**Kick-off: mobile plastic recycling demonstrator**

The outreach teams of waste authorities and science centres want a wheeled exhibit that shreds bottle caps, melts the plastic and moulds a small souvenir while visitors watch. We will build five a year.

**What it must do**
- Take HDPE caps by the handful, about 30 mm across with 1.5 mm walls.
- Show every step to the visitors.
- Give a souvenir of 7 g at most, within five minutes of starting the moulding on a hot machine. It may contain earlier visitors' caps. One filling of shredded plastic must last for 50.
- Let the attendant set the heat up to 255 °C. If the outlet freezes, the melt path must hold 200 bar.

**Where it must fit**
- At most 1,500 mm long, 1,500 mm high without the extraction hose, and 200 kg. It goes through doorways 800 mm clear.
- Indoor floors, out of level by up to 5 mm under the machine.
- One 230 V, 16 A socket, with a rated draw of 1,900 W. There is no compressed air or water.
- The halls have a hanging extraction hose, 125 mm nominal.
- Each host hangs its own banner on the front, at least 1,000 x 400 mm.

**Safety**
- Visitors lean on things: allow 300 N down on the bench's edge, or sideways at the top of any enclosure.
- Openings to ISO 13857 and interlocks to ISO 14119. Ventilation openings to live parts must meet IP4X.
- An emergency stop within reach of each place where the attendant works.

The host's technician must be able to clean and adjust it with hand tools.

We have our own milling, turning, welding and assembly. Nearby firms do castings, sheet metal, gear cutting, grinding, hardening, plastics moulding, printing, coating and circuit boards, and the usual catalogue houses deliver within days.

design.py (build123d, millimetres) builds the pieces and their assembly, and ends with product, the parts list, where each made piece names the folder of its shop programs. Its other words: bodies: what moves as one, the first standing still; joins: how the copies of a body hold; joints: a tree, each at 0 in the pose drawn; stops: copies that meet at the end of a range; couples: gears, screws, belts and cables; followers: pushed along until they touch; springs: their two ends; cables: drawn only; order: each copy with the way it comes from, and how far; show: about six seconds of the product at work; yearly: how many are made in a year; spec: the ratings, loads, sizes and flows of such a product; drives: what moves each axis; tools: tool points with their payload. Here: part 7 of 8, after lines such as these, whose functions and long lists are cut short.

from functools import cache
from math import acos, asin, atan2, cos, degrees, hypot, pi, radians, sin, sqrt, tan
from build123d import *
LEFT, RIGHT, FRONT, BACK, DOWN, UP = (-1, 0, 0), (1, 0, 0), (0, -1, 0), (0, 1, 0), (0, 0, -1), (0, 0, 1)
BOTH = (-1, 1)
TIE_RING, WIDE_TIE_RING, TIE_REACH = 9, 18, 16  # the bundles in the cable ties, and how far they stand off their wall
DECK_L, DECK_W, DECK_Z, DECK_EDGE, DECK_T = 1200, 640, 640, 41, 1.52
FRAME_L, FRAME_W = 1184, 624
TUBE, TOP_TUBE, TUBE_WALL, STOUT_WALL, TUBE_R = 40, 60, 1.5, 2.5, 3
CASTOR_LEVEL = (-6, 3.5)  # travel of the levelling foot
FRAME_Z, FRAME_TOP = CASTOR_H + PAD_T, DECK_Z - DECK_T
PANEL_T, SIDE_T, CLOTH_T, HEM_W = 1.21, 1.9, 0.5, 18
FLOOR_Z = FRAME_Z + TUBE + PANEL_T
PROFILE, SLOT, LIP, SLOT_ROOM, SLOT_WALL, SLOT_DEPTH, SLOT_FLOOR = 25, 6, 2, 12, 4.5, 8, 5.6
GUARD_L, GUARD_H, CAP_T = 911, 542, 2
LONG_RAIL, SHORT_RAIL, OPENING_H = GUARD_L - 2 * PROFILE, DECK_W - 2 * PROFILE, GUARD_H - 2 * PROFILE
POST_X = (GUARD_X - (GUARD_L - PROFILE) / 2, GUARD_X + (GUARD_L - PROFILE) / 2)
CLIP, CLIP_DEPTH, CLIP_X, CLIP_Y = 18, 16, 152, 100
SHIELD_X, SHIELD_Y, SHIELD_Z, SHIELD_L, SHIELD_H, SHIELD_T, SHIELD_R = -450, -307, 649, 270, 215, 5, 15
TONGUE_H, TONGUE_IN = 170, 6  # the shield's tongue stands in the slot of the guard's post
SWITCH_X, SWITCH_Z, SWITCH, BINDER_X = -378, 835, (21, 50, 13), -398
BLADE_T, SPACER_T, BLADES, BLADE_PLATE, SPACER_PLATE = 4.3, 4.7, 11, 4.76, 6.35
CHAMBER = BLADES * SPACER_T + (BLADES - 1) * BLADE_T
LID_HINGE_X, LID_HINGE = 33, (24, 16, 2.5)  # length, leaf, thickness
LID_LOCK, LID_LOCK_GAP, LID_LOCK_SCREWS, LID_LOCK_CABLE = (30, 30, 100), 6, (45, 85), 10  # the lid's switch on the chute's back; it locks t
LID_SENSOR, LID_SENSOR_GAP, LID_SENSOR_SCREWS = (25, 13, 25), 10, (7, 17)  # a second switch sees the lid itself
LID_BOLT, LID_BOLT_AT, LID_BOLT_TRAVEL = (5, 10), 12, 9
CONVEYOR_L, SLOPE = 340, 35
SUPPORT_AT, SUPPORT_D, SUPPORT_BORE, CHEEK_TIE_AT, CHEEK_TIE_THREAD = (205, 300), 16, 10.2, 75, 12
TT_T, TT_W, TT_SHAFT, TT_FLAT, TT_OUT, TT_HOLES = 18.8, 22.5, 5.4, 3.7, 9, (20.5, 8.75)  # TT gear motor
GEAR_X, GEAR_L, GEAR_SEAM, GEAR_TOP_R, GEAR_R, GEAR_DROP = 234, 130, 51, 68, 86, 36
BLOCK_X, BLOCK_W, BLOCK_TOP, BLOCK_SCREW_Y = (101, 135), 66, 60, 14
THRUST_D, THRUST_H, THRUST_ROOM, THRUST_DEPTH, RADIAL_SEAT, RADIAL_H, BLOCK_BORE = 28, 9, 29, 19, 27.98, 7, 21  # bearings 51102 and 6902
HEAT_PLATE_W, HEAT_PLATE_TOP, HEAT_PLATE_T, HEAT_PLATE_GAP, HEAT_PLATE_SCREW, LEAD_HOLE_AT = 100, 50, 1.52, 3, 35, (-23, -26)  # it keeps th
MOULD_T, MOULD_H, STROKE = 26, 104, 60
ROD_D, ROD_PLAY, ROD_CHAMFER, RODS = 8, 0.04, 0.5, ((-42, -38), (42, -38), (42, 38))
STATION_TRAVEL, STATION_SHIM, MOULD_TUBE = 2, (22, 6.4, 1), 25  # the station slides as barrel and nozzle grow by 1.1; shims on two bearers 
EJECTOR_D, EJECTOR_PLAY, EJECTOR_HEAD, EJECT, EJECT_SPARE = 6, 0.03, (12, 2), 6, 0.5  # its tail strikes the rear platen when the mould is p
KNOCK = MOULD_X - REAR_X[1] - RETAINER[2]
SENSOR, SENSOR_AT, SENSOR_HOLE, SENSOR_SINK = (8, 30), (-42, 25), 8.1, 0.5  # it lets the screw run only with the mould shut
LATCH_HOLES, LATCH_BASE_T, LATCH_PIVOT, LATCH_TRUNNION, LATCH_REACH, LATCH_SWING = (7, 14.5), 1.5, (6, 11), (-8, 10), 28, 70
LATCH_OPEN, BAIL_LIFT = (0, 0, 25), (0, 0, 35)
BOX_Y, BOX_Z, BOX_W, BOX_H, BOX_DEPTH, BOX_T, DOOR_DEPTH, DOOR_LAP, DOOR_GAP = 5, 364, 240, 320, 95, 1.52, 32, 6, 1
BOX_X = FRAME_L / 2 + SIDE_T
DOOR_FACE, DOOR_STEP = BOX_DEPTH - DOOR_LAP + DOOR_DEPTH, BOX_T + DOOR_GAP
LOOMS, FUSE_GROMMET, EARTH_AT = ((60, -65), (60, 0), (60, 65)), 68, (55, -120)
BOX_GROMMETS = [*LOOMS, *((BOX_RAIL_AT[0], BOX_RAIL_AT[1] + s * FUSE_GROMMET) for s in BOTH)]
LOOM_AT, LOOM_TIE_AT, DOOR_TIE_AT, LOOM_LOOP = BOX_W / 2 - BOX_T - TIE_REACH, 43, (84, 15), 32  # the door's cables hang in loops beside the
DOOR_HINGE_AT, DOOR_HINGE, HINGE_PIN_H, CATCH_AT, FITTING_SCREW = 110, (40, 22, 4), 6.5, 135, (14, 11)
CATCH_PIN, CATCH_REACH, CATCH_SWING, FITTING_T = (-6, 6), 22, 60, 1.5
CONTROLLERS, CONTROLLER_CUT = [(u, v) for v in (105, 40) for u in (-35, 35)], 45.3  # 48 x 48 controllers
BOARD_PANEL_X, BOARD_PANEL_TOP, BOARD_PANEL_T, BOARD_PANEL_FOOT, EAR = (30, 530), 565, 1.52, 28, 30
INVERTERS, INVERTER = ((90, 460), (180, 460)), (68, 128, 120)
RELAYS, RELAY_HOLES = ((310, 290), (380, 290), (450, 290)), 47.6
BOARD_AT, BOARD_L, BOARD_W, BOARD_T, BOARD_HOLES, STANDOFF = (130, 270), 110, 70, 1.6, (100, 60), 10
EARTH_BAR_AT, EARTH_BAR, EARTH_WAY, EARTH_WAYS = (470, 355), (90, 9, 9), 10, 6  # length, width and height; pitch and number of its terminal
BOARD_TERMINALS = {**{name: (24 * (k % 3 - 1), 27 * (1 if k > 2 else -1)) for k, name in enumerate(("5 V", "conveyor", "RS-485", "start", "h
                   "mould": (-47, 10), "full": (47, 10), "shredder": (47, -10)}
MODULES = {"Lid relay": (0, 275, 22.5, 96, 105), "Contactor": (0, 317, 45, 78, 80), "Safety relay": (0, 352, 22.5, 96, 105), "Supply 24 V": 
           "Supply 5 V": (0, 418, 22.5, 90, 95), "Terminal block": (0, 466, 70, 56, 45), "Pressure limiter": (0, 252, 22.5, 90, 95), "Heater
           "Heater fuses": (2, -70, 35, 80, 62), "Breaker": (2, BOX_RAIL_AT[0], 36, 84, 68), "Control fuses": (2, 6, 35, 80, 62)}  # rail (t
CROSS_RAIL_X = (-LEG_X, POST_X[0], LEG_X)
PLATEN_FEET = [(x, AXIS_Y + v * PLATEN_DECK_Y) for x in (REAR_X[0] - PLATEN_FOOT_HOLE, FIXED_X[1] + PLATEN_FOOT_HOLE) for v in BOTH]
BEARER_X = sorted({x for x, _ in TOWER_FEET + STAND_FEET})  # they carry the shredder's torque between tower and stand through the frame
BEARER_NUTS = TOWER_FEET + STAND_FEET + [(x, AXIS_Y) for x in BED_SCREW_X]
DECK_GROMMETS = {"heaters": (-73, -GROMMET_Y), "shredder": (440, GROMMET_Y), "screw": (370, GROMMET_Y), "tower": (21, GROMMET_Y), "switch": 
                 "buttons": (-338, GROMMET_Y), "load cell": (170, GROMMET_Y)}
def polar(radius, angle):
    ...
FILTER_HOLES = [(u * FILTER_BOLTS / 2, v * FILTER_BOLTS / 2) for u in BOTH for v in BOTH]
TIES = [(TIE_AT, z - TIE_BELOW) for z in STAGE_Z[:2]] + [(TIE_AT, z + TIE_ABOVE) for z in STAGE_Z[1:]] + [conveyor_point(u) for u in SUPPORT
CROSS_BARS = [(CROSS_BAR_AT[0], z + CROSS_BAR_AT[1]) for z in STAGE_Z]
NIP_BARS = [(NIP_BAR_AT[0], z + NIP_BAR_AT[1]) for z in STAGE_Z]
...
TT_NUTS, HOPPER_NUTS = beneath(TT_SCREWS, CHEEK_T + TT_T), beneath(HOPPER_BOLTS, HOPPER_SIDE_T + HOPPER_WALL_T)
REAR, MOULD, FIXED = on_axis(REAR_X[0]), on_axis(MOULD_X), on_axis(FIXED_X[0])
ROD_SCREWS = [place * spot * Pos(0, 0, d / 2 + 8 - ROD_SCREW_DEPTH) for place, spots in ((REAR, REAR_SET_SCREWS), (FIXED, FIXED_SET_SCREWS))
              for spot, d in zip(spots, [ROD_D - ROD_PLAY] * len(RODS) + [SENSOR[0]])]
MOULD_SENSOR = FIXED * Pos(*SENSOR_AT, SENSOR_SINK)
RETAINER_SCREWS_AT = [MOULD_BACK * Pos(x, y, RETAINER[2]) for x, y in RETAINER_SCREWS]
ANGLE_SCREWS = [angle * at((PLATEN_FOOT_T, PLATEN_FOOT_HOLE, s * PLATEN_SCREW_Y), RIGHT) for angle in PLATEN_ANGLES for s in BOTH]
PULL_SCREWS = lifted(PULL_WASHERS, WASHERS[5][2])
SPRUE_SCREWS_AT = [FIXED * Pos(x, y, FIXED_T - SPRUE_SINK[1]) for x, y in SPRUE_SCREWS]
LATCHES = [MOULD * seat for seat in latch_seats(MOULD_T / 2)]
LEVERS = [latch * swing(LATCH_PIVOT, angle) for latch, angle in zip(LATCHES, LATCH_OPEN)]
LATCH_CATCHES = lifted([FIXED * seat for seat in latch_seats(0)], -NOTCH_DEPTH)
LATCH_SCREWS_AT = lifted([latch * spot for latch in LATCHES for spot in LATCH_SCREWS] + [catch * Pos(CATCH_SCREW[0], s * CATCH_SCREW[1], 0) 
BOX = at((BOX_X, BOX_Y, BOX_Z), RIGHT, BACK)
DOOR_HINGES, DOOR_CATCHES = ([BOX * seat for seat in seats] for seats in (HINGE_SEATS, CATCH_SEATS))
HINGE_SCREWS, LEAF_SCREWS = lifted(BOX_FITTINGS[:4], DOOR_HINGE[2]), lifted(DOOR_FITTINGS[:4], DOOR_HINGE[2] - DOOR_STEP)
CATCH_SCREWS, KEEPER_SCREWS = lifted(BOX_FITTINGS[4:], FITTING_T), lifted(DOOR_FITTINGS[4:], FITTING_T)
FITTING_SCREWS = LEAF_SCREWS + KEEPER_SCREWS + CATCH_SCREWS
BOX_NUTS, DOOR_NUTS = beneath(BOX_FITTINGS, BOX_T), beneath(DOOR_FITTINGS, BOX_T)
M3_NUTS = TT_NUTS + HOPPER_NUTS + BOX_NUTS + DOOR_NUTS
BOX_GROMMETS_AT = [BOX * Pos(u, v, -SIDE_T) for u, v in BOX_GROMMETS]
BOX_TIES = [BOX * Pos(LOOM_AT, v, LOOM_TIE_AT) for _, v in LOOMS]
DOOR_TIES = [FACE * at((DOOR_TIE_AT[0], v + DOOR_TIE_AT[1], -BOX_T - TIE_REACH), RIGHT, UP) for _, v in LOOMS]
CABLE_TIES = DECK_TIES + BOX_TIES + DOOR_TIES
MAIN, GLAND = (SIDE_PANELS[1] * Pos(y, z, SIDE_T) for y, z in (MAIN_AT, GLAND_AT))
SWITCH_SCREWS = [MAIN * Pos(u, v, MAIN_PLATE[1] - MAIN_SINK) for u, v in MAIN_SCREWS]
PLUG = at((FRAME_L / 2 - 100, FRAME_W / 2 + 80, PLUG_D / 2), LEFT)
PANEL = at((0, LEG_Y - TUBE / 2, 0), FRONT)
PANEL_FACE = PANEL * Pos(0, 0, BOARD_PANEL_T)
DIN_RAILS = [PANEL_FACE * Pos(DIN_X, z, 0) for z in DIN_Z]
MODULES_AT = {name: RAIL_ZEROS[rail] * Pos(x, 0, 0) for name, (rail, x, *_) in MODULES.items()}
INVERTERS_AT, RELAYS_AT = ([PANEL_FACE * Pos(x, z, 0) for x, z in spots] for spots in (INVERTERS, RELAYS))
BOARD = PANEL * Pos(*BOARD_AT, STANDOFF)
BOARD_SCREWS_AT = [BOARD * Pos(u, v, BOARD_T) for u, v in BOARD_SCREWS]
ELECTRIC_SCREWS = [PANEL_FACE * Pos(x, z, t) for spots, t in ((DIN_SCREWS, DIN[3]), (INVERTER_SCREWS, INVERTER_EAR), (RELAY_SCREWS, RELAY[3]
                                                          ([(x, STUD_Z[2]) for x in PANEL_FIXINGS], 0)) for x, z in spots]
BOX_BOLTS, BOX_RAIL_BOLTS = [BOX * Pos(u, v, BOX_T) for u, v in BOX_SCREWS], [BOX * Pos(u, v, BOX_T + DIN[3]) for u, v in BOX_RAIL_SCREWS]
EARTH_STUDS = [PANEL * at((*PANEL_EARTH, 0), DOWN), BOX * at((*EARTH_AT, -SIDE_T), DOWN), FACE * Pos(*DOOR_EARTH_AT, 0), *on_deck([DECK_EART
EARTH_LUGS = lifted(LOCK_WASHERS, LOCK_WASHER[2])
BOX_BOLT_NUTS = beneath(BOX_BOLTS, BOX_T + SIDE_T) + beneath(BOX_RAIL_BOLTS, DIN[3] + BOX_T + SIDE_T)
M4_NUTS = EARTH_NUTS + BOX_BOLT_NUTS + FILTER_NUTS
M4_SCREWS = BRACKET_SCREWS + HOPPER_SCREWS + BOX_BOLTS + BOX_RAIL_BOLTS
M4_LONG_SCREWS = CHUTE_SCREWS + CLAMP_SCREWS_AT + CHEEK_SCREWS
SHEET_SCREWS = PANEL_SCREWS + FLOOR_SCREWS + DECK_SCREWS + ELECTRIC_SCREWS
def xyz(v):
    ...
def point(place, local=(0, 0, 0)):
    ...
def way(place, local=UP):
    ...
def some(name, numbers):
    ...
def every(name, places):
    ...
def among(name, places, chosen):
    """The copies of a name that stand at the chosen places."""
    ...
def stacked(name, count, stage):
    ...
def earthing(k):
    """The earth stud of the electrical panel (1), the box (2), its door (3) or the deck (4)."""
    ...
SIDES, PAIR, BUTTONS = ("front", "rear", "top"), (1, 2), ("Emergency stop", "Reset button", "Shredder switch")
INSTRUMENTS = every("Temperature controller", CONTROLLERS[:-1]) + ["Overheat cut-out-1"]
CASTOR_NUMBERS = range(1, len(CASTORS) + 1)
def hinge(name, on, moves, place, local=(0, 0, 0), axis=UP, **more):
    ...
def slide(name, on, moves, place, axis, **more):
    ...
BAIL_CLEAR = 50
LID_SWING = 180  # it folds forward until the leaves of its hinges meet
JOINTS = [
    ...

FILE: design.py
    slide("mould", "station", "mould", MOULD, UP, range=[-KNOCK, STROKE], holds_by="hand", after={f"{side} bail": BAIL_CLEAR - lift for side, lift in zip(SIDES, BAIL_LIFT)}),
    slide("ejector", "mould", "ejector", MOULD, UP, range=[0, EJECT + EJECT_SPARE]),
    *(hinge(f"{side} lever", "mould", f"{side} lever", latch, (LATCH_PIVOT[0], 0, LATCH_PIVOT[1]), BACK, range=[-angle, LATCH_SWING - angle], holds_by="hand", after={f"{side} bail": BAIL_CLEAR - lift})
      for side, latch, angle, lift in zip(SIDES, LATCHES, LATCH_OPEN, BAIL_LIFT)),
    *(hinge(f"{side} bail", f"{side} lever", f"{side} bail", lever, (LATCH_TRUNNION[0], 0, LATCH_TRUNNION[1]), FRONT, slack=True) for side, lever in zip(SIDES, LEVERS)),
    hinge("lid", "frame", "lid", LID_LEAVES[0], (0, 0, LID_HINGE[2]), FRONT, range=[0, LID_SWING], holds_by="hand", after={"lid bolt": LID_BOLT_TRAVEL}),
    slide("lid bolt", "frame", "lid bolt", LID_SWITCH * LID_BOLT_SEAT, UP, range=[0, LID_BOLT_TRAVEL], holds_by=["Lid switch bolt-1", "Lid switch-1"]),
    hinge("door", "frame", "door", DOOR_HINGES[0], (0, 0, HINGE_PIN_H), FRONT, range=[0, 180], after={f"catch {k}": CATCH_SWING for k in PAIR}),
    *(hinge(f"catch {k}", "frame", f"catch {k}", catch, (CATCH_PIN[0], 0, CATCH_PIN[1]), FRONT, range=[0, CATCH_SWING], holds_by="hand") for k, catch in zip(PAIR, DOOR_CATCHES)),
    slide("emergency stop", "frame", "emergency stop", STOP, DOWN, range=[0, BUTTON_TRAVEL], holds_by=["Emergency stop head-1", "Emergency stop-1"]),  # a twist releases it
    slide("side stop", "frame", "side stop", SIDE_STOP, DOWN, range=[0, BUTTON_TRAVEL], holds_by=["Emergency stop head-2", "Emergency stop-2"]),
    slide("switch stop", "frame", "switch stop", SWITCH_STOP, DOWN, range=[0, BUTTON_TRAVEL], holds_by=["Emergency stop head-3", "Emergency stop-3"]),
    slide("reset button", "frame", "reset button", RESET, DOWN, range=[0, BUTTON_TRAVEL], holds_by="hand"),
    hinge("shredder switch", "frame", "shredder switch", SELECTOR, axis=DOWN, range=[-SELECTOR_SWING, SELECTOR_SWING], holds_by=["Shredder switch head-1", "Shredder switch-1"]),  # reverse, off, forward
    hinge("main switch", "frame", "main switch", MAIN, axis=DOWN, range=[0, MAIN_SWING], holds_by=["Main switch knob-1", "Main switch-1"]),
    hinge("rocker", "frame", "rocker", CORD_SWITCH, (0, 0, SWITCH[2] - 1), LEFT, range=[0, ROCKER_SWING], holds_by=["Cord switch rocker-1", "Cord switch-1"]),
    *(slide(f"foot {k}", f"castor {k}", f"foot {k}", foot, UP, range=list(CASTOR_LEVEL), holds_by=[f"Castor foot-{k}", f"Castor adjuster-{k}"])
      for k, foot in zip(CASTOR_NUMBERS, LEVELLERS)),  # the thumb wheel screws the foot down, and the wheel leaves the floor
    *(hinge(f"castor {k}", "frame", f"castor {k}", castor, (0, 0, CASTOR_TOP)) for k, castor in zip(CASTOR_NUMBERS, CASTORS)),

    *(hinge(f"wheel {k}", f"castor {k}", f"wheel {k}", wheel) for k, wheel in zip(CASTOR_NUMBERS, WHEELS)),
]
STOPS = [
    {"joint": "station", "at": 0, "between": ["Nozzle seat-1", "Nozzle-1"]}, {"joint": "station", "at": STATION_TRAVEL, "between": ["Platen foot-2", "Foot guide-3"]},
    {"joint": "mould", "at": -KNOCK, "between": ["Ejector retainer-1", "Rear platen-1"]}, {"joint": "mould", "at": STROKE, "between": ["Mould plate-1", "Fixed platen-1"]},
    {"joint": "ejector", "at": 0, "between": ["Ejector pin-1", "Ejector retainer-1"]}, {"joint": "ejector", "at": EJECT + EJECT_SPARE, "between": ["Ejector pin-1", "Mould plate-1"]},
    *({"joint": f"{side} lever", "at": end - angle, "between": [f"Latch lever-{k}", f"Latch base-{k}"]} for k, (side, angle) in enumerate(zip(SIDES, LATCH_OPEN), 1) for end in (0, LATCH_SWING)),
    {"joint": "lid", "at": 0, "between": ["Lid-1", "Chute back-1"]}, {"joint": "lid", "at": LID_SWING, "between": ["Lid hinge leaf-1", "Lid hinge-1"]},
    {"joint": "door", "at": 180, "between": ["Door hinge leaf-1", "Door hinge-1"]},
    *(stop for k in PAIR for stop in ({"joint": f"catch {k}", "at": 0, "between": [f"Door catch hook-{k}", f"Keeper-{k}"]},
                                      {"joint": f"catch {k}", "at": CATCH_SWING, "between": [f"Door catch hook-{k}", f"Door catch-{k}"]})),
]


# ---- Joins
def join(kind, *pairs):
    return [[a, b, kind] for a, b in pairs]


def holder(place):
    """The post or rail in whose slot a clip, a nut or a screw lies."""
    bars = [(name, bar) for kind, places in (("Guard post", POSTS), ("Long rail", LONG_RAILS), ("Short rail", SHORT_RAILS)) for name, bar in zip(every(kind, places), places)]
    return min(bars, key=lambda bar: hypot(*tuple((bar[1].inverse() * place).position)[:2]))[0]


CLIP_HOLDERS = dict(zip(every("Pane clip", CLIPS), (holder(clip * Pos((CLIP + PROFILE) / 2, 0, 0)) for clip in CLIPS)))
# Set screws, and screws in the tapped holes of shredder, drives and castor pads, go in with threadlocker, which has no word here
JOINS = [
    *join("weld", *((f"Leg-{k}", other) for k, (u, v) in enumerate(CORNERS, 1) for other in (
        f"Castor pad-{k}", f"Top rail-{1 + (v > 0)}", f"Bottom rail-{1 + (v > 0)}", f"Bottom cross rail-{1 + (u > 0)}", f"Top cross rail-{len(CROSS_RAIL_X) if u > 0 else 1}"))),
    *join("weld", *((cross, rail) for cross in every("Top cross rail", CROSS_RAIL_X)[1:-1] + every("Bearer", BEARERS) for rail in some("Top rail", PAIR))),
    *join("weld", *((f"Stand leg-{k}", other) for k, (u, v) in enumerate(CORNERS, 1) for other in (f"Stand foot-{1 + (u > 0)}", f"Stand rail-{1 + (v > 0)}", f"Stand end-{1 + (u > 0)}"))),
    *join("weld", *((bearer, cross) for bearer in some("Mould bearer", PAIR) for cross in some("Top cross rail", PAIR))),
    *join("weld", *((bar, rail) for bar in some("Outrigger", PAIR) for rail in some("Bottom rail", PAIR))),
    *join("weld", *((rail, end) for rail in some("Stand rail", PAIR) for end in some("Stand end", PAIR)), ("Anchor post-1", "Stand end-2")),
    *join("weld", *((f"Rail sleeve-{k + 1}", f"Stand rail-{k // 2 + 1}") for k in range(len(MOTOR_FEET))), *((f"Post sleeve-{k}", "Anchor post-1") for k in PAIR)),
    *join("stake", *((f"Rivet nut-{k}", f"Bearer-{BEARER_X.index(x) + 1}") for k, (x, _) in enumerate(BEARER_NUTS, 1))),  # set with a rivet-nut tool
    *join("stake", *zip(every("Rivet nut", RIVET_NUTS)[len(BEARER_NUTS):], 2 * some("Mould bearer", PAIR))),
    *join("stake", *zip(every("Lid rivet", LID_RIVETS), 2 * ["Lid tongue-1"] + 2 * ["Lid magnet-1"])),
    *join("press", *((f"Post cap-{k}", f"Guard post-{k}") for k in range(1, len(POSTS) + 1))),
    *join("press", *((post, "Electrical panel-1") for post in every("Standoff", BOARD_SCREWS)), *((bush_, "Mould plate-1") for bush_ in every("Guide bush", RODS))),
    *join("press", *((f"Pulley bearing-{k + 1}", f"Cheek-{k // 2 + 1}") for k in range(4)), *((f"Pulley bearing ring-{k + 1}", f"Pulley-{k % 2 + 1}") for k in range(4))),
    *join("press", ("Screw bearing-1", "Bearing block-1"), *((dowel, "Bed-1") for dowel in every("Dowel", DOWELS))),
    *join("press", ("Screw bearing ring-1", "Screw-1"), ("Thrust shaft washer-1", "Screw-1"), ("Conveyor motor shaft-1", "Pulley-1")),  # push fits, so that screw and motor draw out by hand
    *join("snap", *((grommet, "Deck-1") for grommet in every("Deck grommet", GROMMETS)), *((grommet, "Right panel-1") for grommet in every("Box grommet", BOX_GROMMETS))),
    *join("snap", ("Lead grommet-1", "Heat plate-1"), ("Circlip-1", "Barrel-1"), ("Box breather-1", "Box-1")),
    *join("snap", *((f"{name}-1", (*every("DIN rail", DIN_RAILS), "Short DIN rail-1")[rail]) for name, (rail, *_) in MODULES.items())),
    *join("sew", ("Banner hem-1", "Banner-1")),
    *join("clamp", *CLIP_HOLDERS.items(), ("Binder clip-1", "Shield-1"), ("Nozzle heater-1", "Nozzle-1"), ("Thermocouple-1", "Nozzle-1")),
    *join("clamp", *((band_, "Barrel-1") for band_ in every("Band heater", HEATERS) + every("Thermocouple", PROBES)[1:])),
    *join("clamp", *zip(every("Controller clamp", CONTROLLERS), INSTRUMENTS)),
    *join("glue", *((wall, "Chute base-1") for wall in (*some("Chute side", PAIR), "Chute end-1", "Chute back-1")), *(("Baffle-1", side) for side in some("Chute side", PAIR))),  # acrylic cement
    *join("glue", *(("Chute brow-1", wall) for wall in (*some("Chute side", PAIR), "Chute end-1")), *((f"Lid hinge-{k}", "Chute brow-1") for k in PAIR), *((f"Lid hinge leaf-{k}", "Lid-1") for k in PAIR)),
    *join("glue", ("Left skirt-1", "Cheek-1"), ("Right skirt-1", "Cheek-2"), ("Motor pad-1", "Deck-1")),
    *join("glue", *((bucket, "Belt-1") for bucket in every("Bucket", BUCKETS_AT)), ("Boot-1", "Cheek-2")),  # elastic polyurethane; the left cheek stays free, so that the belt can be changed
    *join("glue", *((tie, wall) for ties, wall in ((BOX_TIES, "Box-1"), (DOOR_TIES, "Door-1")) for tie in among("Cable tie", CABLE_TIES, ties))),
    *join("glue", *((f"Cable tie-{k}", f"Top rail-{1 + (tie.position.Y > 0)}") for k, tie in enumerate(DECK_TIES, 1)), ("Long cable tie-1", "Top rail-1")),
    *join("linked", *(pair for k in PAIR for pair in ((f"Stay hook-{k}", f"Eye bolt-{k + 2}"), (f"Stay rope-{k}", f"Stay hook-{k}"), (f"Stay rope-{k}", f"Stay hook-{k + 2}"),
                                                      (f"Stay hook-{k + 2}", f"Turnbuckle-{k}"), (f"Turnbuckle-{k}", f"Anchor eye-{k}"))), (f"Stay hook-{len(HOOKS)}", "Eye bolt-1")),
    *join("rests", ("Flakes-1", "Hopper funnel-1")),
    *join("tie", ("Duct tie-1", "Duct-1")), *join("clamp", ("Duct tie-1", "Short rail-5")),  # the duct hangs from the hall's extractor, and the tie only draws its end in
]


# ---- Order of assembly
def put(names, direction=None, travel=None, **more):
    step = {"put": [names] if isinstance(names, str) else list(names), **more}
    return {**step, "from": xyz(direction), "travel": travel} if direction else step


def moves(names, *path, **more):
    return put(names, path=[xyz(move) for move in path], **more)


def drive_in(name, places, travel, chosen=None):
    """Screws and nuts come along their own axes; those that point one way share a step."""
    steps = {}
    for copy, place in zip(every(name, places), places):
        if chosen is None or any(place is other for other in chosen):
            steps.setdefault(tuple(way(place)), []).append(copy)
    return [put(names, direction, travel) for direction, names in steps.items()]


def group(name, steps, *path, **more):
    return [{"group": name, "steps": steps}, moves(f"@{name}", *path, **more)]


def rail_steps(kind, k):
    """A guard rail is given its clips, nuts and end screws, and comes from above."""
    rail, places = f"{kind}-{k}", LONG_RAILS if kind == "Long rail" else SHORT_RAILS
    along, first = way(places[k - 1]), 2 * (k - 1 + (len(LONG_RAILS) if kind == "Short rail" else 0))
    steps = [put(rail), put([clip for clip, bar in CLIP_HOLDERS.items() if bar == rail], along, LONG_RAIL + CLIP), *drive_in("Rail screw", RAIL_SCREWS, 20, RAIL_SCREWS[first:first + 2])]
    if kind == "Long rail" and k in PAIR:
        mine, inward = (2 * k - 1, 2 * k), way(BRACKET_SCREWS[2 * k - 1])
        steps[1:1] = [put(some("Hammer nut", mine), along, LONG_RAIL), put(some("Guard bracket", mine), inward, 20), put(some("Screw M4", mine), inward, 30)]
    if kind == "Short rail" and k in (1, 5):
        steps[1:1] = [put(among("Hammer nut", HAMMER_NUTS, PLATE_NUTS + HOOD_NUTS if k == 1 else BUTTON_BOX_NUTS), along, SHORT_RAIL)]
    return group(rail.lower(), steps, (0, 0, GUARD_H + 50))


def layer(k):
    """One layer of all three rotors and of their combs."""
    blades = [f"Coarse cutter-{k}", *some("Fine cutter", (k, k + BLADES)), *some("Short knife", (k + j * BLADES for j in range(3)))]
    spacers = [f"{name}-{k + j * (BLADES - 1)}" for name in ("Cutter spacer", "Long knife") for j in range(3)]
    return [put(names, RIGHT, 240) for names in ([blades, spacers] if k < BLADES else [blades])]


def tower_side(side):
    """Bearings and feet of the left (0) or the right (1) plate."""
    out, units = (LEFT, RIGHT)[side], range(3 * side + 1, 3 * side + 4)
    half = lambda places: places[side * len(places) // 2:(side + 1) * len(places) // 2]
    return [put(some("Centring ring", units), out, 140), *(put([f"Flange unit-{k}", f"Flange unit ring-{k}"], out, 130) for k in units), *drive_in("Flange unit screw", UNIT_SCREWS_AT, 40, half(UNIT_SCREWS_AT)),
            put(f"Tower foot-{side + 1}", out, 20), *drive_in("Tower foot bolt", ANGLE_BOLTS, 40, half(ANGLE_BOLTS)), *drive_in("Eye bolt", EYE_BOLTS, 20, half(EYE_BOLTS))]


def unhook(name, place, along):
    return moves(name, way(place, (along, 0, 0)), way(place, (0, 40, 0)))


def earth_stud(k):
    screw, *others = earthing(k)
    return [put(screw, way(EARTH_STUDS[k - 1]), 20), *(put(name, way(EARTH_LUGS[k - 1]), BOX_DEPTH + 20) for name in others)]


def knife_nuts(side):
    """Washers and nuts on the left (0) or the right (1) ends of the knife rods."""
    return [put(stacked(name, len(KNIFE_RODS), side), (LEFT, RIGHT)[side], 30) for name in ("Washer M10", "Nut M10")]


def tensioner(k, side, out):
    """Posts, slide and idler of the right (1) or the left (2) chain."""
    return [put(some(f"{side} idler post", PAIR), out, 90), put(f"Idler slide-{k}", out, 90), *drive_in("Washer M10", M10_WASHERS, 70, SLIDE_WASHERS[2 * k - 2:2 * k]),
            put(some(f"{side} slide screw", PAIR), out, 130), put(f"Washer M16-{k}", out, 70), put([f"Idler-{k}", f"Idler ring-{k}"], out, 70), put(f"Idler bolt-{k}", out, 90)]


def vent_filters(side):
    """The two filters of the left (0) or the right (1) panel."""
    mine = slice(side * 2 * len(FILTER_HOLES), (side + 1) * 2 * len(FILTER_HOLES))
    return [put(stacked("Vent filter", 2, side), (RIGHT, LEFT)[side], 20), *drive_in("Filter screw", FILTER_SCREWS, 20, FILTER_SCREWS[mine]), *drive_in("Nut M4", M4_NUTS, 15, FILTER_NUTS[mine])]


def pulley_bearings(numbers, side):
    return [put([f"Pulley bearing-{k}", f"Pulley bearing ring-{k}"], side, 10) for k in numbers]


CONVEYOR_STEPS = [
    put("Cheek-2"), *pulley_bearings((3, 4), LEFT), put(["Conveyor gearbox-1", "Conveyor motor-1", "Conveyor motor shaft-1"], RIGHT, 20),
    *drive_in("Conveyor motor screw", TT_SCREWS, 35), *drive_in("Nut M3", M3_NUTS, 12, TT_NUTS), put("Right skirt-1", LEFT, 20), put(some("Pulley", PAIR), LEFT, 20), put([*some("Inner spacer", PAIR), "Cheek tie-1"], LEFT, 20),
    put("Belt-1", in_place="wound"),  # it is stretched and slipped over the pulleys from the left
    *(put(f"Bucket-{k}", way(place), 30) for k, place in enumerate(BUCKETS_AT, 1)), put("Boot-1", LEFT, 80),
    *group("left cheek", [put("Cheek-1"), *pulley_bearings(PAIR, RIGHT), put("Left skirt-1", RIGHT, 20)], (-30, 0, 0)), *drive_in("Long screw M4", M4_LONG_SCREWS, 25, CHEEK_SCREWS),
    put(some("Tie bar", (5, 6)), LEFT, CHAMBER), put(some("Outer spacer", PAIR), LEFT, 20), put(some("Outer spacer", (3, 4)), RIGHT, 20),
]
TOWER_STEPS = [
    put("Left plate-1"), *tower_side(0), put(every("Knife rod", KNIFE_RODS), RIGHT, 60), *knife_nuts(0),
    put(some("Rotor shim", (1, 2, 3)), RIGHT, 150), put(some("Rotor sleeve", (1, 2, 3)), RIGHT, 150),
    put(["Cutter shaft-1", "Drive shaft-1", "Cutter shaft-2"], RIGHT, 240), *(step for k in range(1, BLADES + 1) for step in layer(k)),
    put(every("Tie bar", TIES)[:-len(SUPPORT_AT)] + every("Cross bar", CROSS_BARS) + every("Nip bar", NIP_BARS), RIGHT, 240), *drive_in("Tie bolt", TIE_SCREWS, 45, TOWER_BOLTS[:len(TOWER_BOLTS) // 2]),
    put(["Window-1", "Back wall-1"], RIGHT, 240), put(some("Rotor sleeve", (4, 5, 6)), RIGHT, 150), put("Right plate-1", RIGHT, 150), put(some("Rotor shim", (4, 5, 6)), RIGHT, 150),
    *knife_nuts(1), *drive_in("Tie bolt", TIE_SCREWS, 120, [bolt for bolt in TOWER_BOLTS[len(TOWER_BOLTS) // 2:] if bolt is not SHARED_BOLT]),
    *tower_side(1), *drive_in("Grub screw", GRUB_SCREWS, 15), *drive_in("Key", KEYS_AT, 20),
    put("Roof rest-1", RIGHT, 120), put("Roof rest bolt-1", RIGHT, 120), *drive_in("Tie bolt", TIE_SCREWS, 120, [SHARED_BOLT]),
    *tensioner(1, "Right", RIGHT), *tensioner(2, "Left", LEFT),  # once its chain is on, each slide is set so that the straight strand has 3 to 4 of play
    put(some("Sprocket", PAIR), RIGHT, 80), put(some("Sprocket", (3, 4)), LEFT, 50), put("Shredder hub-1", RIGHT, 50),
    *drive_in("Long set screw", LONG_SET_SCREWS, 30, LONG_SET_SCREWS[:5]), put(some("Chain", PAIR), in_place="opened"),
]
CHUTE_STEPS = [
    put("Chute base-1"), put(some("Chute side", PAIR), UP, 20), put("Chute back-1", UP, 170), put(["Lid switch-1", "Lid switch bolt-1"], BACK, 20), *drive_in("Lid switch screw", LID_SWITCH_SCREWS, 200),
    put("Lid sensor-1", BACK, 20), *drive_in("Lid sensor screw", LID_SENSOR_SCREWS_AT, 200), put("Chute end-1", UP, 170), *drive_in("Chute screw", CHUTE_PINS, 20), put("Baffle-1", UP, 80), put("Chute brow-1", UP, 20),
]
SIEVE_STEPS = [  # the sieve goes in from behind, under the knives, and its two bars are bolted in below it
    moves("Sieve-1", (0, 0, -12), (0, 30, -22), (0, 170, 0)), moves(f"Tie bar-{len(TIES) + 1}", (0, -14, 0), way(CONVEYOR, (-80, 0, 0))), moves(f"Tie bar-{len(TIES) + 2}", (0, 0, -4), (0, 80, 0)),
    *(moves(among("Tie bolt", TIE_SCREWS, [bolt]), way(bolt, (0, 0, 37)), (0, 110 * side, 0)) for bolt, side in zip(SIEVE_BOLTS, 2 * BOTH)),
]
BUTTON_STEPS = [
    *group("button box", [put("Button box-1"), put("Gland-2", DOWN, 20), moves("Gland nut-2", (0, 0, 10), (-40, 0, 0))], (-20, 0, 0)), *drive_in("Button box screw", BUTTON_BOX_SCREWS, 50),
    *group("buttons", [put("Button box cover-1"), *(put([f"{name}-1", f"{name} head-1"], LEFT, 30) for name in BUTTONS), put(every("Button nut", BUTTONS), RIGHT, 30),
                       put([f"{name} contacts-1" for name in BUTTONS], RIGHT, 30)], (-50, 0, 0)),
]
PANEL_STEPS = [
    put("Electrical panel-1"), put(every("Standoff", BOARD_SCREWS), BACK, 40), put([*every("DIN rail", DIN_RAILS), "Earth bar-1", "Shredder inverter-1", "Screw inverter-1", *every("Heater relay", RELAYS)], FRONT, 30),
    *drive_in("Sheet screw", SHEET_SCREWS, 40, ELECTRIC_SCREWS[:-len(PANEL_FIXINGS)]), put([f"{name}-1" for name, (rail, *_) in MODULES.items() if rail < len(DIN_RAILS)], FRONT, 30),
    put("Control board-1", FRONT, 30), *drive_in("Board screw", BOARD_SCREWS_AT, 20), *earth_stud(1),
]
MOULD_STEPS = [
    put("Fixed platen-1"), put("Sprue bush-1", LEFT, 40), *drive_in("Sprue bush screw", SPRUE_SCREWS_AT, 30), *drive_in("Latch catch", LATCH_CATCHES, 20),
    *drive_in("Latch screw", LATCH_SCREWS_AT, 30, LATCH_SCREWS_AT[-2 * len(LATCHES):]), put(every("Guide rod", RODS), LEFT, 40), put("Mould sensor-1", RIGHT, 40),
    put("Nozzle seat-1", RIGHT, 20), put(some("Pull spring", PAIR), LEFT, 30), put(some("Washer M5", PAIR), LEFT, 20), *drive_in("Pull screw", PULL_SCREWS, 75),
    *group("mould plate", [put("Mould plate-1"), put(every("Guide bush", RODS), LEFT, 30), put("Ejector spring-1", LEFT, 20), put("Ejector pin-1", LEFT, 30),
                           put("Ejector retainer-1", LEFT, 15), *drive_in("Retainer screw", RETAINER_SCREWS_AT, 15),
                           *(put([f"Latch {part}-{k}" for part in ("base", "lever", "grip", "bail")], way(latch), 20) for k, latch in enumerate(LATCHES, 1)),
                           *drive_in("Latch screw", LATCH_SCREWS_AT, 30, LATCH_SCREWS_AT[:-2 * len(LATCHES)])], (-90, 0, 0)),
    put("Rear platen-1", LEFT, 40), *drive_in("Rod screw", ROD_SCREWS, 20), put("Platen foot-1", LEFT, 20), put("Platen foot-2", RIGHT, 20), *drive_in("Foot screw", ANGLE_SCREWS, 40),
]
DOOR_STEPS = [
    put("Door-1"), put(INSTRUMENTS, RIGHT, 100), put(every("Controller clamp", CONTROLLERS), LEFT, 100), *earth_stud(3), put(among("Cable tie", CABLE_TIES, DOOR_TIES), LEFT, 40),
    put([*some("Keeper", PAIR), "Hasp-1"], FRONT, 20), *(put([f"Door hinge-{k}", f"Door hinge leaf-{k}"], BACK, 30) for k in PAIR),
    *drive_in("Fitting screw", FITTING_SCREWS, 25, LEAF_SCREWS + KEEPER_SCREWS), *drive_in("Nut M3", M3_NUTS, 8, DOOR_NUTS),
]
BOX_STEPS = [
    put("Right panel-1"), *vent_filters(1), put("Box-1", RIGHT, 20), put("Short DIN rail-1", RIGHT, BOX_DEPTH + 10), *drive_in("Screw M4", M4_SCREWS, 110, BOX_BOLTS + BOX_RAIL_BOLTS),
    *drive_in("Nut M4", M4_NUTS, 15, BOX_BOLT_NUTS), *earth_stud(2), put("Box breather-1", DOWN, 20),
    put(every("Box grommet", BOX_GROMMETS), RIGHT, 110), put(among("Cable tie", CABLE_TIES, BOX_TIES), RIGHT, BOX_DEPTH), put("Gland-1", RIGHT, 20), put("Gland nut-1", LEFT, 20),
    put([f"{name}-1" for name, (rail, *_) in MODULES.items() if rail == len(DIN_RAILS)], RIGHT, BOX_DEPTH), put("Main switch-1", LEFT, 20), put(["Main switch plate-1", "Main switch knob-1"], RIGHT, 20), *drive_in("Main switch screw", SWITCH_SCREWS, 30),
    put(["Emergency stop-3", "Emergency stop head-3"], RIGHT, 30), put(f"Button nut-{len(BUTTONS) + 2}", LEFT, 30), put("Emergency stop contacts-3", LEFT, 30),
    *drive_in("Nut M3", M3_NUTS, 8, BOX_NUTS),  # these nuts are fitted with the door swung open
    *group("door", DOOR_STEPS, (100, 0, 0)), *drive_in("Hinge screw", HINGE_SCREWS, 25),
    *(put([f"Door catch-{k}", f"Door catch hook-{k}"], FRONT, 30) for k in PAIR), put("Hasp eye-1", FRONT, 30), *drive_in("Fitting screw", FITTING_SCREWS, 25, CATCH_SCREWS),
]
ORDER = [
    put("Castor pad-1"), put("Leg-1", UP, 20), put("Bottom rail-1", UP, 600), put("Bottom cross rail-1", UP, 600),
    put("Leg-2", RIGHT, 50), put("Leg-3", BACK, 50), put("Bottom rail-2", UP, 600), put("Bottom cross rail-2", UP, 600), put("Leg-4", BACK, 50), put(some("Castor pad", (2, 3, 4)), DOWN, 20),
    put(every("Top rail", TOP_RAILS), UP, 80), put(every("Top cross rail", CROSS_RAIL_X) + every("Bearer", BEARERS), UP, 80),
    put(some("Mould bearer", PAIR), UP, 80), put(every("Rivet nut", RIVET_NUTS), UP, 20),
    put(some("Outrigger", PAIR), DOWN, 20), put(some("Outrigger foot", PAIR), DOWN, 100),
    *(put([f"Castor {part}-{k}" for part in ("plate", "body", "wheel", "adjuster", "foot")], DOWN, 20) for k in CASTOR_NUMBERS),
    *(moves(f"Castor bolt-{4 * j + k}", (0, 0, -12.3), (45 * u, 12 * v, 0), (0, 0, -70)) for j, (u, v) in enumerate(CORNERS) for k in CASTOR_NUMBERS),
    put("Floor-1", FRONT, FRAME_W + 20),
    *group("electrical panel", PANEL_STEPS, (0, 0, 3), (0, -FRAME_W - 20, 0), turn={"at": point(PANEL, (0, FLOOR_Z + 2 * BOARD_PANEL_T, -BOARD_PANEL_T)), "axis": list(RIGHT), "angle": 25}),
    moves(among("Sheet screw", SHEET_SCREWS, ELECTRIC_SCREWS[-len(PANEL_FIXINGS):]), (0, -160, 0), (0, 0, -60), (0, -FRAME_W, 0)),
    *(moves(among("Sheet screw", SHEET_SCREWS, [screw for screw in FLOOR_SCREWS if screw.position.Y * v > 0]), (0, 0, 30), (0, 60 * v, 0)) for v in BOTH),
    put([*among("Cable tie", CABLE_TIES, DECK_TIES), "Long cable tie-1"], UP, 50),
    *group("deck", [put("Deck-1"), put(every("Deck grommet", GROMMETS), UP, 20), *earth_stud(4)], (0, 0, 60)),
    *(step for kind in ("Long rail", "Short rail") for k in PAIR for step in rail_steps(kind, k)),
    put("Glass clamp-1", UP, 50), *drive_in("Sheet screw", SHEET_SCREWS, 70, DECK_SCREWS),

    *group("bed", [put("Bed-1"), put(every("Dowel", DOWELS), UP, 20), put("Bearing block-1", UP, 40), put("Grease nipple-1", FRONT, 15), put("Motor mount-1", RIGHT, 20),
                   *drive_in("Mount screw", MOUNT_SCREWS_AT, 30), put("Load cell-1", LEFT, 30), put(["Thrust housing washer-1", "Thrust balls-1", "Thrust shaft washer-1"], LEFT, 30), put("Thrust collar-1", LEFT, 20),
                   moves(["Screw bearing-1", "Screw bearing ring-1"], (20, 0, 0), (0, 0, 100)), put("Feed block-1", UP, 40), *drive_in("Block screw", BLOCK_SCREWS, 45), *drive_in("Feed block screw", FEED_SCREWS, 30),
                   *(put(f"{name}-{len(EARTH_LUGS)}", BACK, 25) for name in ("Earth lock washer", "Earth lug", "Earth screw"))], (0, 0, 60), (0, -260, 0)),
    *drive_in("Bed screw", BED_SCREWS, 50), put("Barrel-1", LEFT, 420), moves("Circlip-1", (60, 0, 0), (0, -120, 0)), put("Dog screw-1", BACK, 30), put("Screw-1", LEFT, 540),

    moves("Lock collar-1", (75, 0, 0), (0, -120, 0)), put("Screw key-1", FRONT, 60), moves("Screw hub-1", (30, 0, 0), (0, -120, 0)), moves("Screw spider-1", (24, 0, 0), (0, -120, 0)),
    put("Motor pad-1", UP, 20), put("Collar screw-1", FRONT, 30),
    *group("screw gearmotor", [put(["Screw gearmotor-1", "Screw motor shaft-1", "Rating plate-1", *some("Gear plate", PAIR)]), put("Screw motor hub-1", LEFT, 40)], (22, 0, 0), (0, 0, 450)),
    *drive_in("Short set screw", SHORT_SET_SCREWS, 30), *(moves(f"Flange bolt-{k}", (25, 0, 0), (0, 40 * v, 0), (0, 0, 200)) for k, v in zip(PAIR, BOTH)),
    put(every("Band heater", HEATERS) + every("Thermocouple", PROBES)[1:], LEFT, 240),
    *group("heat plate", [put("Heat plate-1"), put("Lead grommet-1", RIGHT, 15)], (-40, 0, 0)), *drive_in("Plate screw", PLATE_SCREWS, 20),
    put("Yoke-1", LEFT, 20), put("Circlip-2", LEFT, 20), put("Nozzle-1", LEFT, 30), put("Thermocouple-1", LEFT, 50), put("Nozzle heater-1", LEFT, 50),
    moves(every("Band screw", BAND_SCREWS), (0, -70, 0), (0, 0, 200)),
    *group("hopper", [put("Hopper side-1"), put("Hopper wall-1", LEFT, 60), put("Hopper wall-2", LEFT, 60), put("Hopper side-2", LEFT, 60), *drive_in("Hopper bolt", HOPPER_BOLTS, 15),
                      *drive_in("Nut M3", M3_NUTS, 7, HOPPER_NUTS), put("Hopper funnel-1", UP, 100), *drive_in("Funnel screw", FUNNEL_SCREWS, 15)], (0, 0, 18), (0, -260, 0)),
    *drive_in("Screw M4", M4_SCREWS, 25, HOPPER_SCREWS), put("Flakes-1", UP, 110),
    put(every("Station shim", PLATEN_FEET), UP, 10),  # chosen so that the pull screws run freely into the yoke, which puts the seat within 0.4 of the nozzle's axis
    *group("mould station", MOULD_STEPS, (-60, 0, 0), (0, 0, 150)),  # through rear platen and mould plate, the pull screws are turned in until their tips are flush with the yoke
    *drive_in("Foot guide", FOOT_GUIDES, 10), *drive_in("Washer M6", M6_WASHERS, 10, PLATEN_WASHERS), *drive_in("Station screw", STATION_SCREWS, 30),

    *group("stand", [put("Stand rail-1"), put(some("Stand end", PAIR), BACK, 60), put("Stand rail-2", BACK, 60), put(every("Stand leg", STAND_LEGS), DOWN, 20), put(some("Stand foot", PAIR), DOWN, 20),
                     put(every("Rail sleeve", MOTOR_FEET), UP, 50), put("Anchor post-1", UP, 20), put(some("Post sleeve", PAIR), LEFT, 30), put(some("Anchor eye", PAIR), LEFT, 50), put(some("Nut M6", PAIR), RIGHT, 20)], (0, 0, 60)),
    *drive_in("Washer M6", M6_WASHERS, 240, STAND_WASHERS), *drive_in("Base screw", BASE_SCREWS, 240, STAND_SCREWS), put(every("Motor shim", MOTOR_FEET), UP, 20),
    *group("shredder gearmotor", [put(["Shredder gearmotor-1", "Shredder motor shaft-1", "Sight glass-1", "Breather-1", "Drain plug-1"]), put("Shredder motor hub-1", LEFT, 40),
                                  *drive_in("Long set screw", LONG_SET_SCREWS, 25, LONG_SET_SCREWS[5:]), put("Shredder spider-1", LEFT, 30)], (-40, 0, 0), (0, 0, 250)),
    put(every("Motor stud", MOTOR_STUDS), DOWN, 85), *(moves(among("Nut M8", M8_NUTS, UPPER_NUTS[2 * k:2 * k + 2]), (0, 0, 13), (0, 60 * v, 0)) for k, v in enumerate(BOTH)),
    *drive_in("Nut M8", M8_NUTS, 20, LOWER_NUTS),
    *group("tower", TOWER_STEPS, (-35, 0, 0), (0, 0, 500)),
    *(moves(among("Base screw", BASE_SCREWS, TOWER_SCREWS[k::2]), (0, 0, 30), (0, 40 * v, 0), (0, 0, 560)) for k, v in enumerate(BOTH)),
    *group("conveyor", CONVEYOR_STEPS, way(CONVEYOR, (-260, 0, 0)), (0, 0, 400)), *drive_in("Tie bolt", TIE_SCREWS, 45, CONVEYOR_BOLTS), *SIEVE_STEPS,
    *(step for k, place in zip(PAIR, STAYS) for step in (unhook(f"Stay hook-{k}", place, -9), unhook(f"Turnbuckle-{k}", place, 9), unhook(f"Stay hook-{k + 2}", place, 9))),
    put(some("Stay rope", PAIR), in_place="threaded"), unhook(f"Stay hook-{len(HOOKS)}", SPARE_HOOK, -9),

    put(every("Guard post", POSTS), UP, 60), put([clip for clip, bar in CLIP_HOLDERS.items() if "post" in bar], UP, 300),
    *(step for kind, k in (("Short rail", 5), ("Long rail", 3), ("Long rail", 4), ("Short rail", 3), ("Short rail", 4)) for step in rail_steps(kind, k)),
    put(every("Post cap", POSTS), UP, 20), put("Long pane-1", FRONT, 30), put("Long pane-2", BACK, 30), put("End pane-1", RIGHT, 30), moves("Lower pane-1", (-7, 0, 0), (0, 0, 560)),
    put("Upper pane-1", LEFT, 30), put("Roof pane-1", UP, 30), *drive_in("Pane screw", PANE_SCREWS, 15), *BUTTON_STEPS,
    *group("chute", CHUTE_STEPS, (0, 0, 40)), *drive_in("Long screw M4", M4_LONG_SCREWS, 180, CHUTE_SCREWS),
    *group("lid", [put("Lid-1"), put(["Lid tongue-1", "Lid magnet-1"], DOWN, 10), *drive_in("Lid rivet", LID_RIVETS_AT, 15)], (0, 0, 40), aside={"Lid switch bolt-1": [0, LID_BOLT_TRAVEL, 0]}),
    *(put([f"Lid hinge-{k}", f"Lid hinge leaf-{k}"], UP, 20) for k in PAIR),
    moves("Nozzle hood-1", (0, 0, 140), (-60, 0, 0)), *drive_in("Hood screw", HOOD_SCREWS, 20), put("Hood pane-1", FRONT, 30), *drive_in("Hood pane screw", HOOD_PANE_SCREWS, 20),
    put(every("Hood spacer", HOOD_SPACERS), UP, 20), put("Hood skin-1", UP, 20), *drive_in("Hood skin screw", HOOD_SKIN_SCREWS, 20),
    moves("Shield-1", (-TONGUE_IN - 2, 0, 0), (0, -40, 0)), put("Glass clamp jaw-1", FRONT, 30), *drive_in("Long screw M4", M4_LONG_SCREWS, 35, CLAMP_SCREWS_AT),
    put(["Binder clip-1", *some("Binder clip handle", PAIR)], UP, 30), put(["Cord switch-1", "Cord switch rocker-1"], FRONT, 30),

    *group("left panel", [put("Left panel-1"), *vent_filters(0), put(["Emergency stop-2", "Emergency stop head-2"], LEFT, 30), put(f"Button nut-{len(BUTTONS) + 1}", RIGHT, 30),
                          put("Emergency stop contacts-2", RIGHT, 30)], (-70, 0, 0)),
    *group("control box", BOX_STEPS, (70, 0, 0)), put("Long panel-1", FRONT, 30), put("Long panel-2", BACK, 30),
    *drive_in("Sheet screw", SHEET_SCREWS, 25, PANEL_SCREWS), *drive_in("Side screw", LEG_SCREWS, 25),
    *group("banner", [put("Banner-1"), put("Banner hem-1", FRONT, 10)], (0, -30, 0)), *drive_in("Banner screw", BANNER_SCREWS, 25),
    put("Mains plug-1", BACK, 50), put("Duct-1", LEFT, 250), put("Duct tie-1", in_place="tied"),
]


# ---- Cables
def cable(d, finish, *route, door_from=None, starts_on="frame"):
    """Runs straight from point to point and bends at three diameters; from that corner on it is tied to the door."""
    points, through = [Vector(p) for p in route], []
    for k, p in enumerate(points):
        body = "door" if door_from is not None and k >= door_from else "frame" if k else starts_on
        before, after = ((b - a).normalized() for a, b in ((points[max(k, 1) - 1], points[max(k, 1)]), (points[min(k, len(points) - 2)], points[min(k + 1, len(points) - 1)])))
        reach = 3.2 * d * tan(radians(before.get_angle(after)) / 2)
        through += [[body, xyz(p + heading * step), xyz(heading)] for heading, step in (((before, -reach), (after, reach)) if reach > 0.2 else ((after, 0),))]
    return {"d": d, "finish": finish, "through": through}


def spot(place, *local):
    return (place * Pos(*local)).position


def terminal(name, side, along, depth):
    """Where a wire enters the top (1) or the bottom (-1) of a module or an inverter."""
    place, high = (MODULES_AT[name], MODULES[name][3]) if name in MODULES else (INVERTERS_AT[name], INVERTER[1])
    return spot(place, along, side * high / 2, depth)


def relay(k, u, v):
    return spot(RELAYS_AT[k], 13 * u, v * RELAY_HOLES / 2, RELAY[2] - 4)


def earth_way(k, side, depth):
    """From the top (1) or the bottom (-1) of the earth bar, out to that depth."""
    x, z = EARTH_BAR_AT[0] + EARTH_WAYS_AT[k], EARTH_BAR_AT[1]
    return [spot(PANEL_FACE, x, z + side * rise, out) for rise, out in ((EARTH_BAR[1] / 2, EARTH_BAR[2] / 2), (20, EARTH_BAR[2] / 2), (20, depth))]


def pad(name):
    return spot(BOARD, *BOARD_TERMINALS[name], BOARD_T)


def controller(k, u, v):
    """A terminal on the back of a controller, in the box's coordinates."""
    return CONTROLLERS[k][0] + 16 * u, CONTROLLERS[k][1] + 12 * v, DOOR_FACE - CONTROLLER[3]


def to(p, x=None, y=None, z=None):
    return Vector(*(old if new is None else new for old, new in zip(p, (x, y, z))))


def link(a, b, level):
    """From one terminal to another by way of that height."""
    return a, to(a, z=level), to(b, z=level), b


def reach_in(p, y):
    """To a terminal that faces the front."""
    return to(p, y=y), p


def below(p, level, y):
    """From the bottom of a module down to that height and out to a lane."""
    return p, to(p, z=level), to(p, y=y, z=level)


def through_deck(name, u=0, v=0):
    return Vector(DECK_GROMMETS[name][0] + u, DECK_GROMMETS[name][1] + v, DECK_Z)


def into_box(inside, loom, u, v):
    """From the cabinet along its right end, and through one of the box's grommets."""
    hole = spot(BOX_GROMMETS_AT[loom], u, v, 0)
    lane = BOX_X - 45 + 2 * v
    return [*inside, to(inside[-1], x=lane), Vector(lane, inside[-1].Y, hole.Z), to(hole, x=lane), to(hole, x=BOX_X + 15 + u / 2)]


def over_hinge(d, finish, before, loom, offset, end):
    """Through the loom's tie in the box, down and up in a loop beside the hinges, and through its tie on the door to a terminal."""
    (a, b), v = offset, LOOMS[loom][1] + offset[1]
    u, down, up, top = LOOM_AT + a, LOOM_TIE_AT + 17 + a, DOOR_FACE - BOX_T - TIE_REACH + a, v + DOOR_TIE_AT[1]
    clear, lead = DOOR_TIE_AT[0] - 18 + a / 2, min(end[2], up - 6) - 16 + a
    loop = [spot(BOX, *p) for p in ((u, v, down), (u, v - LOOM_LOOP, down), (u, v - LOOM_LOOP, up), (u, top, up), (clear, top, up), (clear, top, lead), (*end[:2], lead), end)]
    return cable(d, finish, *before, to(loop[0], x=before[-1].X), *loop, door_from=len(before) + 3)


def to_door(d, finish, inside, loom, offset, end):
    return over_hinge(d, finish, into_box(inside, loom, *offset), loom, offset, end)


def on_door(d, finish, a, b, lead):
    """From one controller's terminal to another's."""
    return cable(d, finish, *(spot(BOX, u, v, w - back) for (u, v, w), back in ((a, 0), (a, lead), (b, lead), (b, 0))), door_from=0)


def to_box_rail(d, inside, name, side, along, offset):
    """From the cabinet through the grommet above (1) or below (-1) the rail in the box, to a module on it."""
    hole, end, lane = spot(BOX_GROMMETS_AT[len(LOOMS) + (side > 0)], *offset, 0), terminal(name, side, along, 25), BOX_X - 65 + 1.5 * offset[0]
    across = [to(end, z=hole.Z)] if abs(end.Y - hole.Y) > d else []
    return cable(d, MAINS, *inside, to(inside[-1], x=lane), Vector(lane, inside[-1].Y, hole.Z), to(hole, x=lane), to(hole, x=end.X), *across, end)


def stub(p, **place):
    return [p, to(p, **place)]


MAINS, SIGNAL, EARTH, GLASS_FIBRE, BRAID = "black rubber", "grey rubber", "#9db82a rubber", "#dccdbb silicone", "#b9b4ae silicone"
UNDER_DECK, ON_DECK, ON_FLOOR, LANE = FRAME_TOP - TOP_TUBE - 10, DECK_Z + 15, FLOOR_Z + 8, 125  # cables run below the top rails, and in front of the inverters


def from_deck(hole, y, level=UNDER_DECK):
    return to(hole, z=level), to(hole, y=y, z=level)


def to_board(hole, name, y):
    return *from_deck(hole, y), to(pad(name), y=y, z=UNDER_DECK), *reach_in(pad(name), y)


def from_above(hole, end, level):
    return *from_deck(hole, end.Y, level), to(end, z=level), end


def to_pad(start, name):
    return *stub(start, z=pad(name).Z), *reach_in(pad(name), start.Y)


def button_lead(offset, inside, onward, *goal):
    """From a contact block through the button box's gland, down the guard's left end and through the deck."""
    (u, w), hole = offset, through_deck("buttons", *offset)
    route = [spot(BUTTON_STATION, a, b, BUTTON_GLAND.position.Z + w) for a, b in (*reversed(inside), (BUTTON_GLAND.position.X + u, inside[0][1]))]
    return cable(3, SIGNAL, *route, to(route[-1], z=ON_DECK + 10 + w), to(hole, z=ON_DECK + 10 + w), *onward(hole, *goal))


def side_stop_lead(s):
    """From one of the side stop's two contact blocks, across the cabinet to the safety relay."""
    start, lane, end = spot(SIDE_STOP, 5 * s, 0, -BUTTON_DEPTH), LANE - 67 - 2 * s, terminal("Safety relay", 1, 5 * s, 22)
    turn = start.X + 30 + 2 * s
    return cable(3, SIGNAL, *stub(start, x=turn), to(start, x=turn, y=lane), to(end, y=lane, z=start.Z), to(end, z=start.Z), end)


def lead_out(place, length):
    return [spot(place, 0, 0, s) for s in (0, length)]


def barrel_side(start, hole):
    """Along the barrel to the deck's grommet."""
    sag = Vector(max(start[-1].X + 50, POST_X[0] + 30), start[-1].Y - 3, start[-1].Z - 4)
    return [*start, *([sag] if sag.X < hole.X - 70 else []), to(hole, z=ON_DECK + 3)]


def heater_lead(k, start):
    hole, end = through_deck("heaters", *polar(5.2, 90 * k)), terminal("Heater terminals", -1, 16 * k - 24, 20)
    return cable(5, GLASS_FIBRE, *barrel_side(start, hole), to(hole, z=ON_FLOOR), to(end, y=hole.Y, z=ON_FLOOR), to(end, z=ON_FLOOR), end)


def through_heat_plate(x, u, v):
    return [to(spot(LEAD_GROMMET, u, v, 0), x=at_x) for at_x in (x, POST_X[0] + PROFILE)]


def probe_lead(k):
    hole, start = through_deck("heaters", *polar(7.5, 90 * k + 45)), lead_out(PROBES[k] * lead_exit(PROBE_LEAD), 9 if k else 3)
    if k == 0:  # it sits on the nozzle, outside the guard
        start += through_heat_plate(start[-1].X, -2.6, -2.2)
    return to_door(2.5, BRAID, [*barrel_side(start, hole), to(hole, z=UNDER_DECK - 4 * k)], 2, polar(3, 72 * k), controller(k, -1, 1))


NOZZLE_LEAD = [spot(NOZZLE_HEATER, LEAD_HOLE_AT[0] + 2, NOZZLE_TERMINALS[1][0], 4)]
NOZZLE_LEAD += through_heat_plate(NOZZLE_LEAD[0].X, 2, 1.2)
SHREDDER_GLAND = spot(GEARMOTOR, TERMINAL_BOX[0] - 16, -GEAR_DROP - TERMINAL_BOX[1] / 2 - 16, TERMINAL_BOX[2])
SCREW_GLAND = spot(DRIVE, 0, sum(DRIVE_BOX[1]) / 2, DRIVE_BOX[2][0] - 6)
TT_END, CORD_END, LOCK_END = TT_BOX[1] + TT_MOTOR, spot(CORD_SWITCH, 0, SWITCH[1] / 2, SWITCH[2] / 2), spot(LID_SWITCH, 0, 0, -LID_LOCK[2])
SENSOR_END, CELL_END = spot(MOULD_SENSOR, 0, 0, SENSOR[1]), spot(BLOCKS * CELL_LEAD, 0, 0, (THRUST_D - BLOCK_W) / 2)
TT_LEAD = [spot(TT, *p) for p in ((TT_END, 0, TT_T / 2), (TT_END + 12, 0, TT_T / 2), (TT_END + 45, -14, OUTER_SPACER_L / 2), (CONVEYOR_L + 35, -14, OUTER_SPACER_L / 2))]
PANEL_LUG, BOX_LUG, DOOR_LUG, DECK_LUG, BED_LUG = (spot(lug, *LUG_END) for lug in EARTH_LUGS)
MAIN_IN, MAIN_OUT = (spot(MAIN, 0, s * MAIN_BODY[0] / 2, -SIDE_T - MAIN_BODY[1] / 2) for s in BOTH)
INLET = GLAND.position
SWITCH_STOP_END, SWITCH_STOP_GOAL = spot(SWITCH_STOP, 0, 0, -BUTTON_DEPTH), terminal("Safety relay", 1, 0, 40)
LID_SENSOR_END, LOCK_SIDE = spot(LID_SENSOR_AT, 0, 0, -LID_SENSOR[2]), spot(LID_SWITCH, LID_LOCK[0] / 2, MAGNET_AT[1] - TONGUE_AT, 12 - LID_LOCK[2])
SENSOR_HOLE_AT, CELL_HOLE = through_deck("switch", 0, 2.6), through_deck("load cell")
TT_HOLE, LOCK_HOLE, EARTH_HOLE = (through_deck("tower", u, v) for u, v in ((-2, 0), (2, 0), (0, 2.9)))
SWITCH_CORD = [CORD_END, to(CORD_END, z=SHIELD_Z + SHIELD_H + 8), to(CORD_END, y=SHIELD_Y + 10, z=SHIELD_Z + SHIELD_H + 8), (SHIELD_X + SHIELD_L / 2 - 8, SHIELD_Y + 24, SHIELD_Z + SHIELD_H - 14),
               (SHIELD_X + SHIELD_L / 2 - 8, SHIELD_Y + 24, DECK_Z + 60), to(through_deck("switch"), z=DECK_Z + 25), *to_board(through_deck("switch"), "start", LANE - 35)]
CABLES = [
    # mains
    cable(8, MAINS, PLUG.position, to(PLUG.position, x=INLET.X + 70), to(INLET, x=INLET.X + 70, z=PLUG_D / 2), to(INLET, x=INLET.X + 70), to(INLET, x=INLET.X - 45), to(MAIN_IN, z=INLET.Z), MAIN_IN),
    to_box_rail(6, stub(MAIN_OUT, z=420), "Breaker", 1, 0, (0, 3)),
    to_box_rail(6, stub(terminal("Terminal block", -1, -29, 20), z=398), "Breaker", -1, 0, (0, 3)),
    cable(6, MAINS, *link(terminal("Terminal block", 1, -29, 20), terminal("Contactor", 1, -12, 20), 542)),
    cable(4, MAINS, *link(terminal("Breaker", -1, 0, 40), terminal("Control fuses", -1, 0, 40), BOX_Z - 135)),
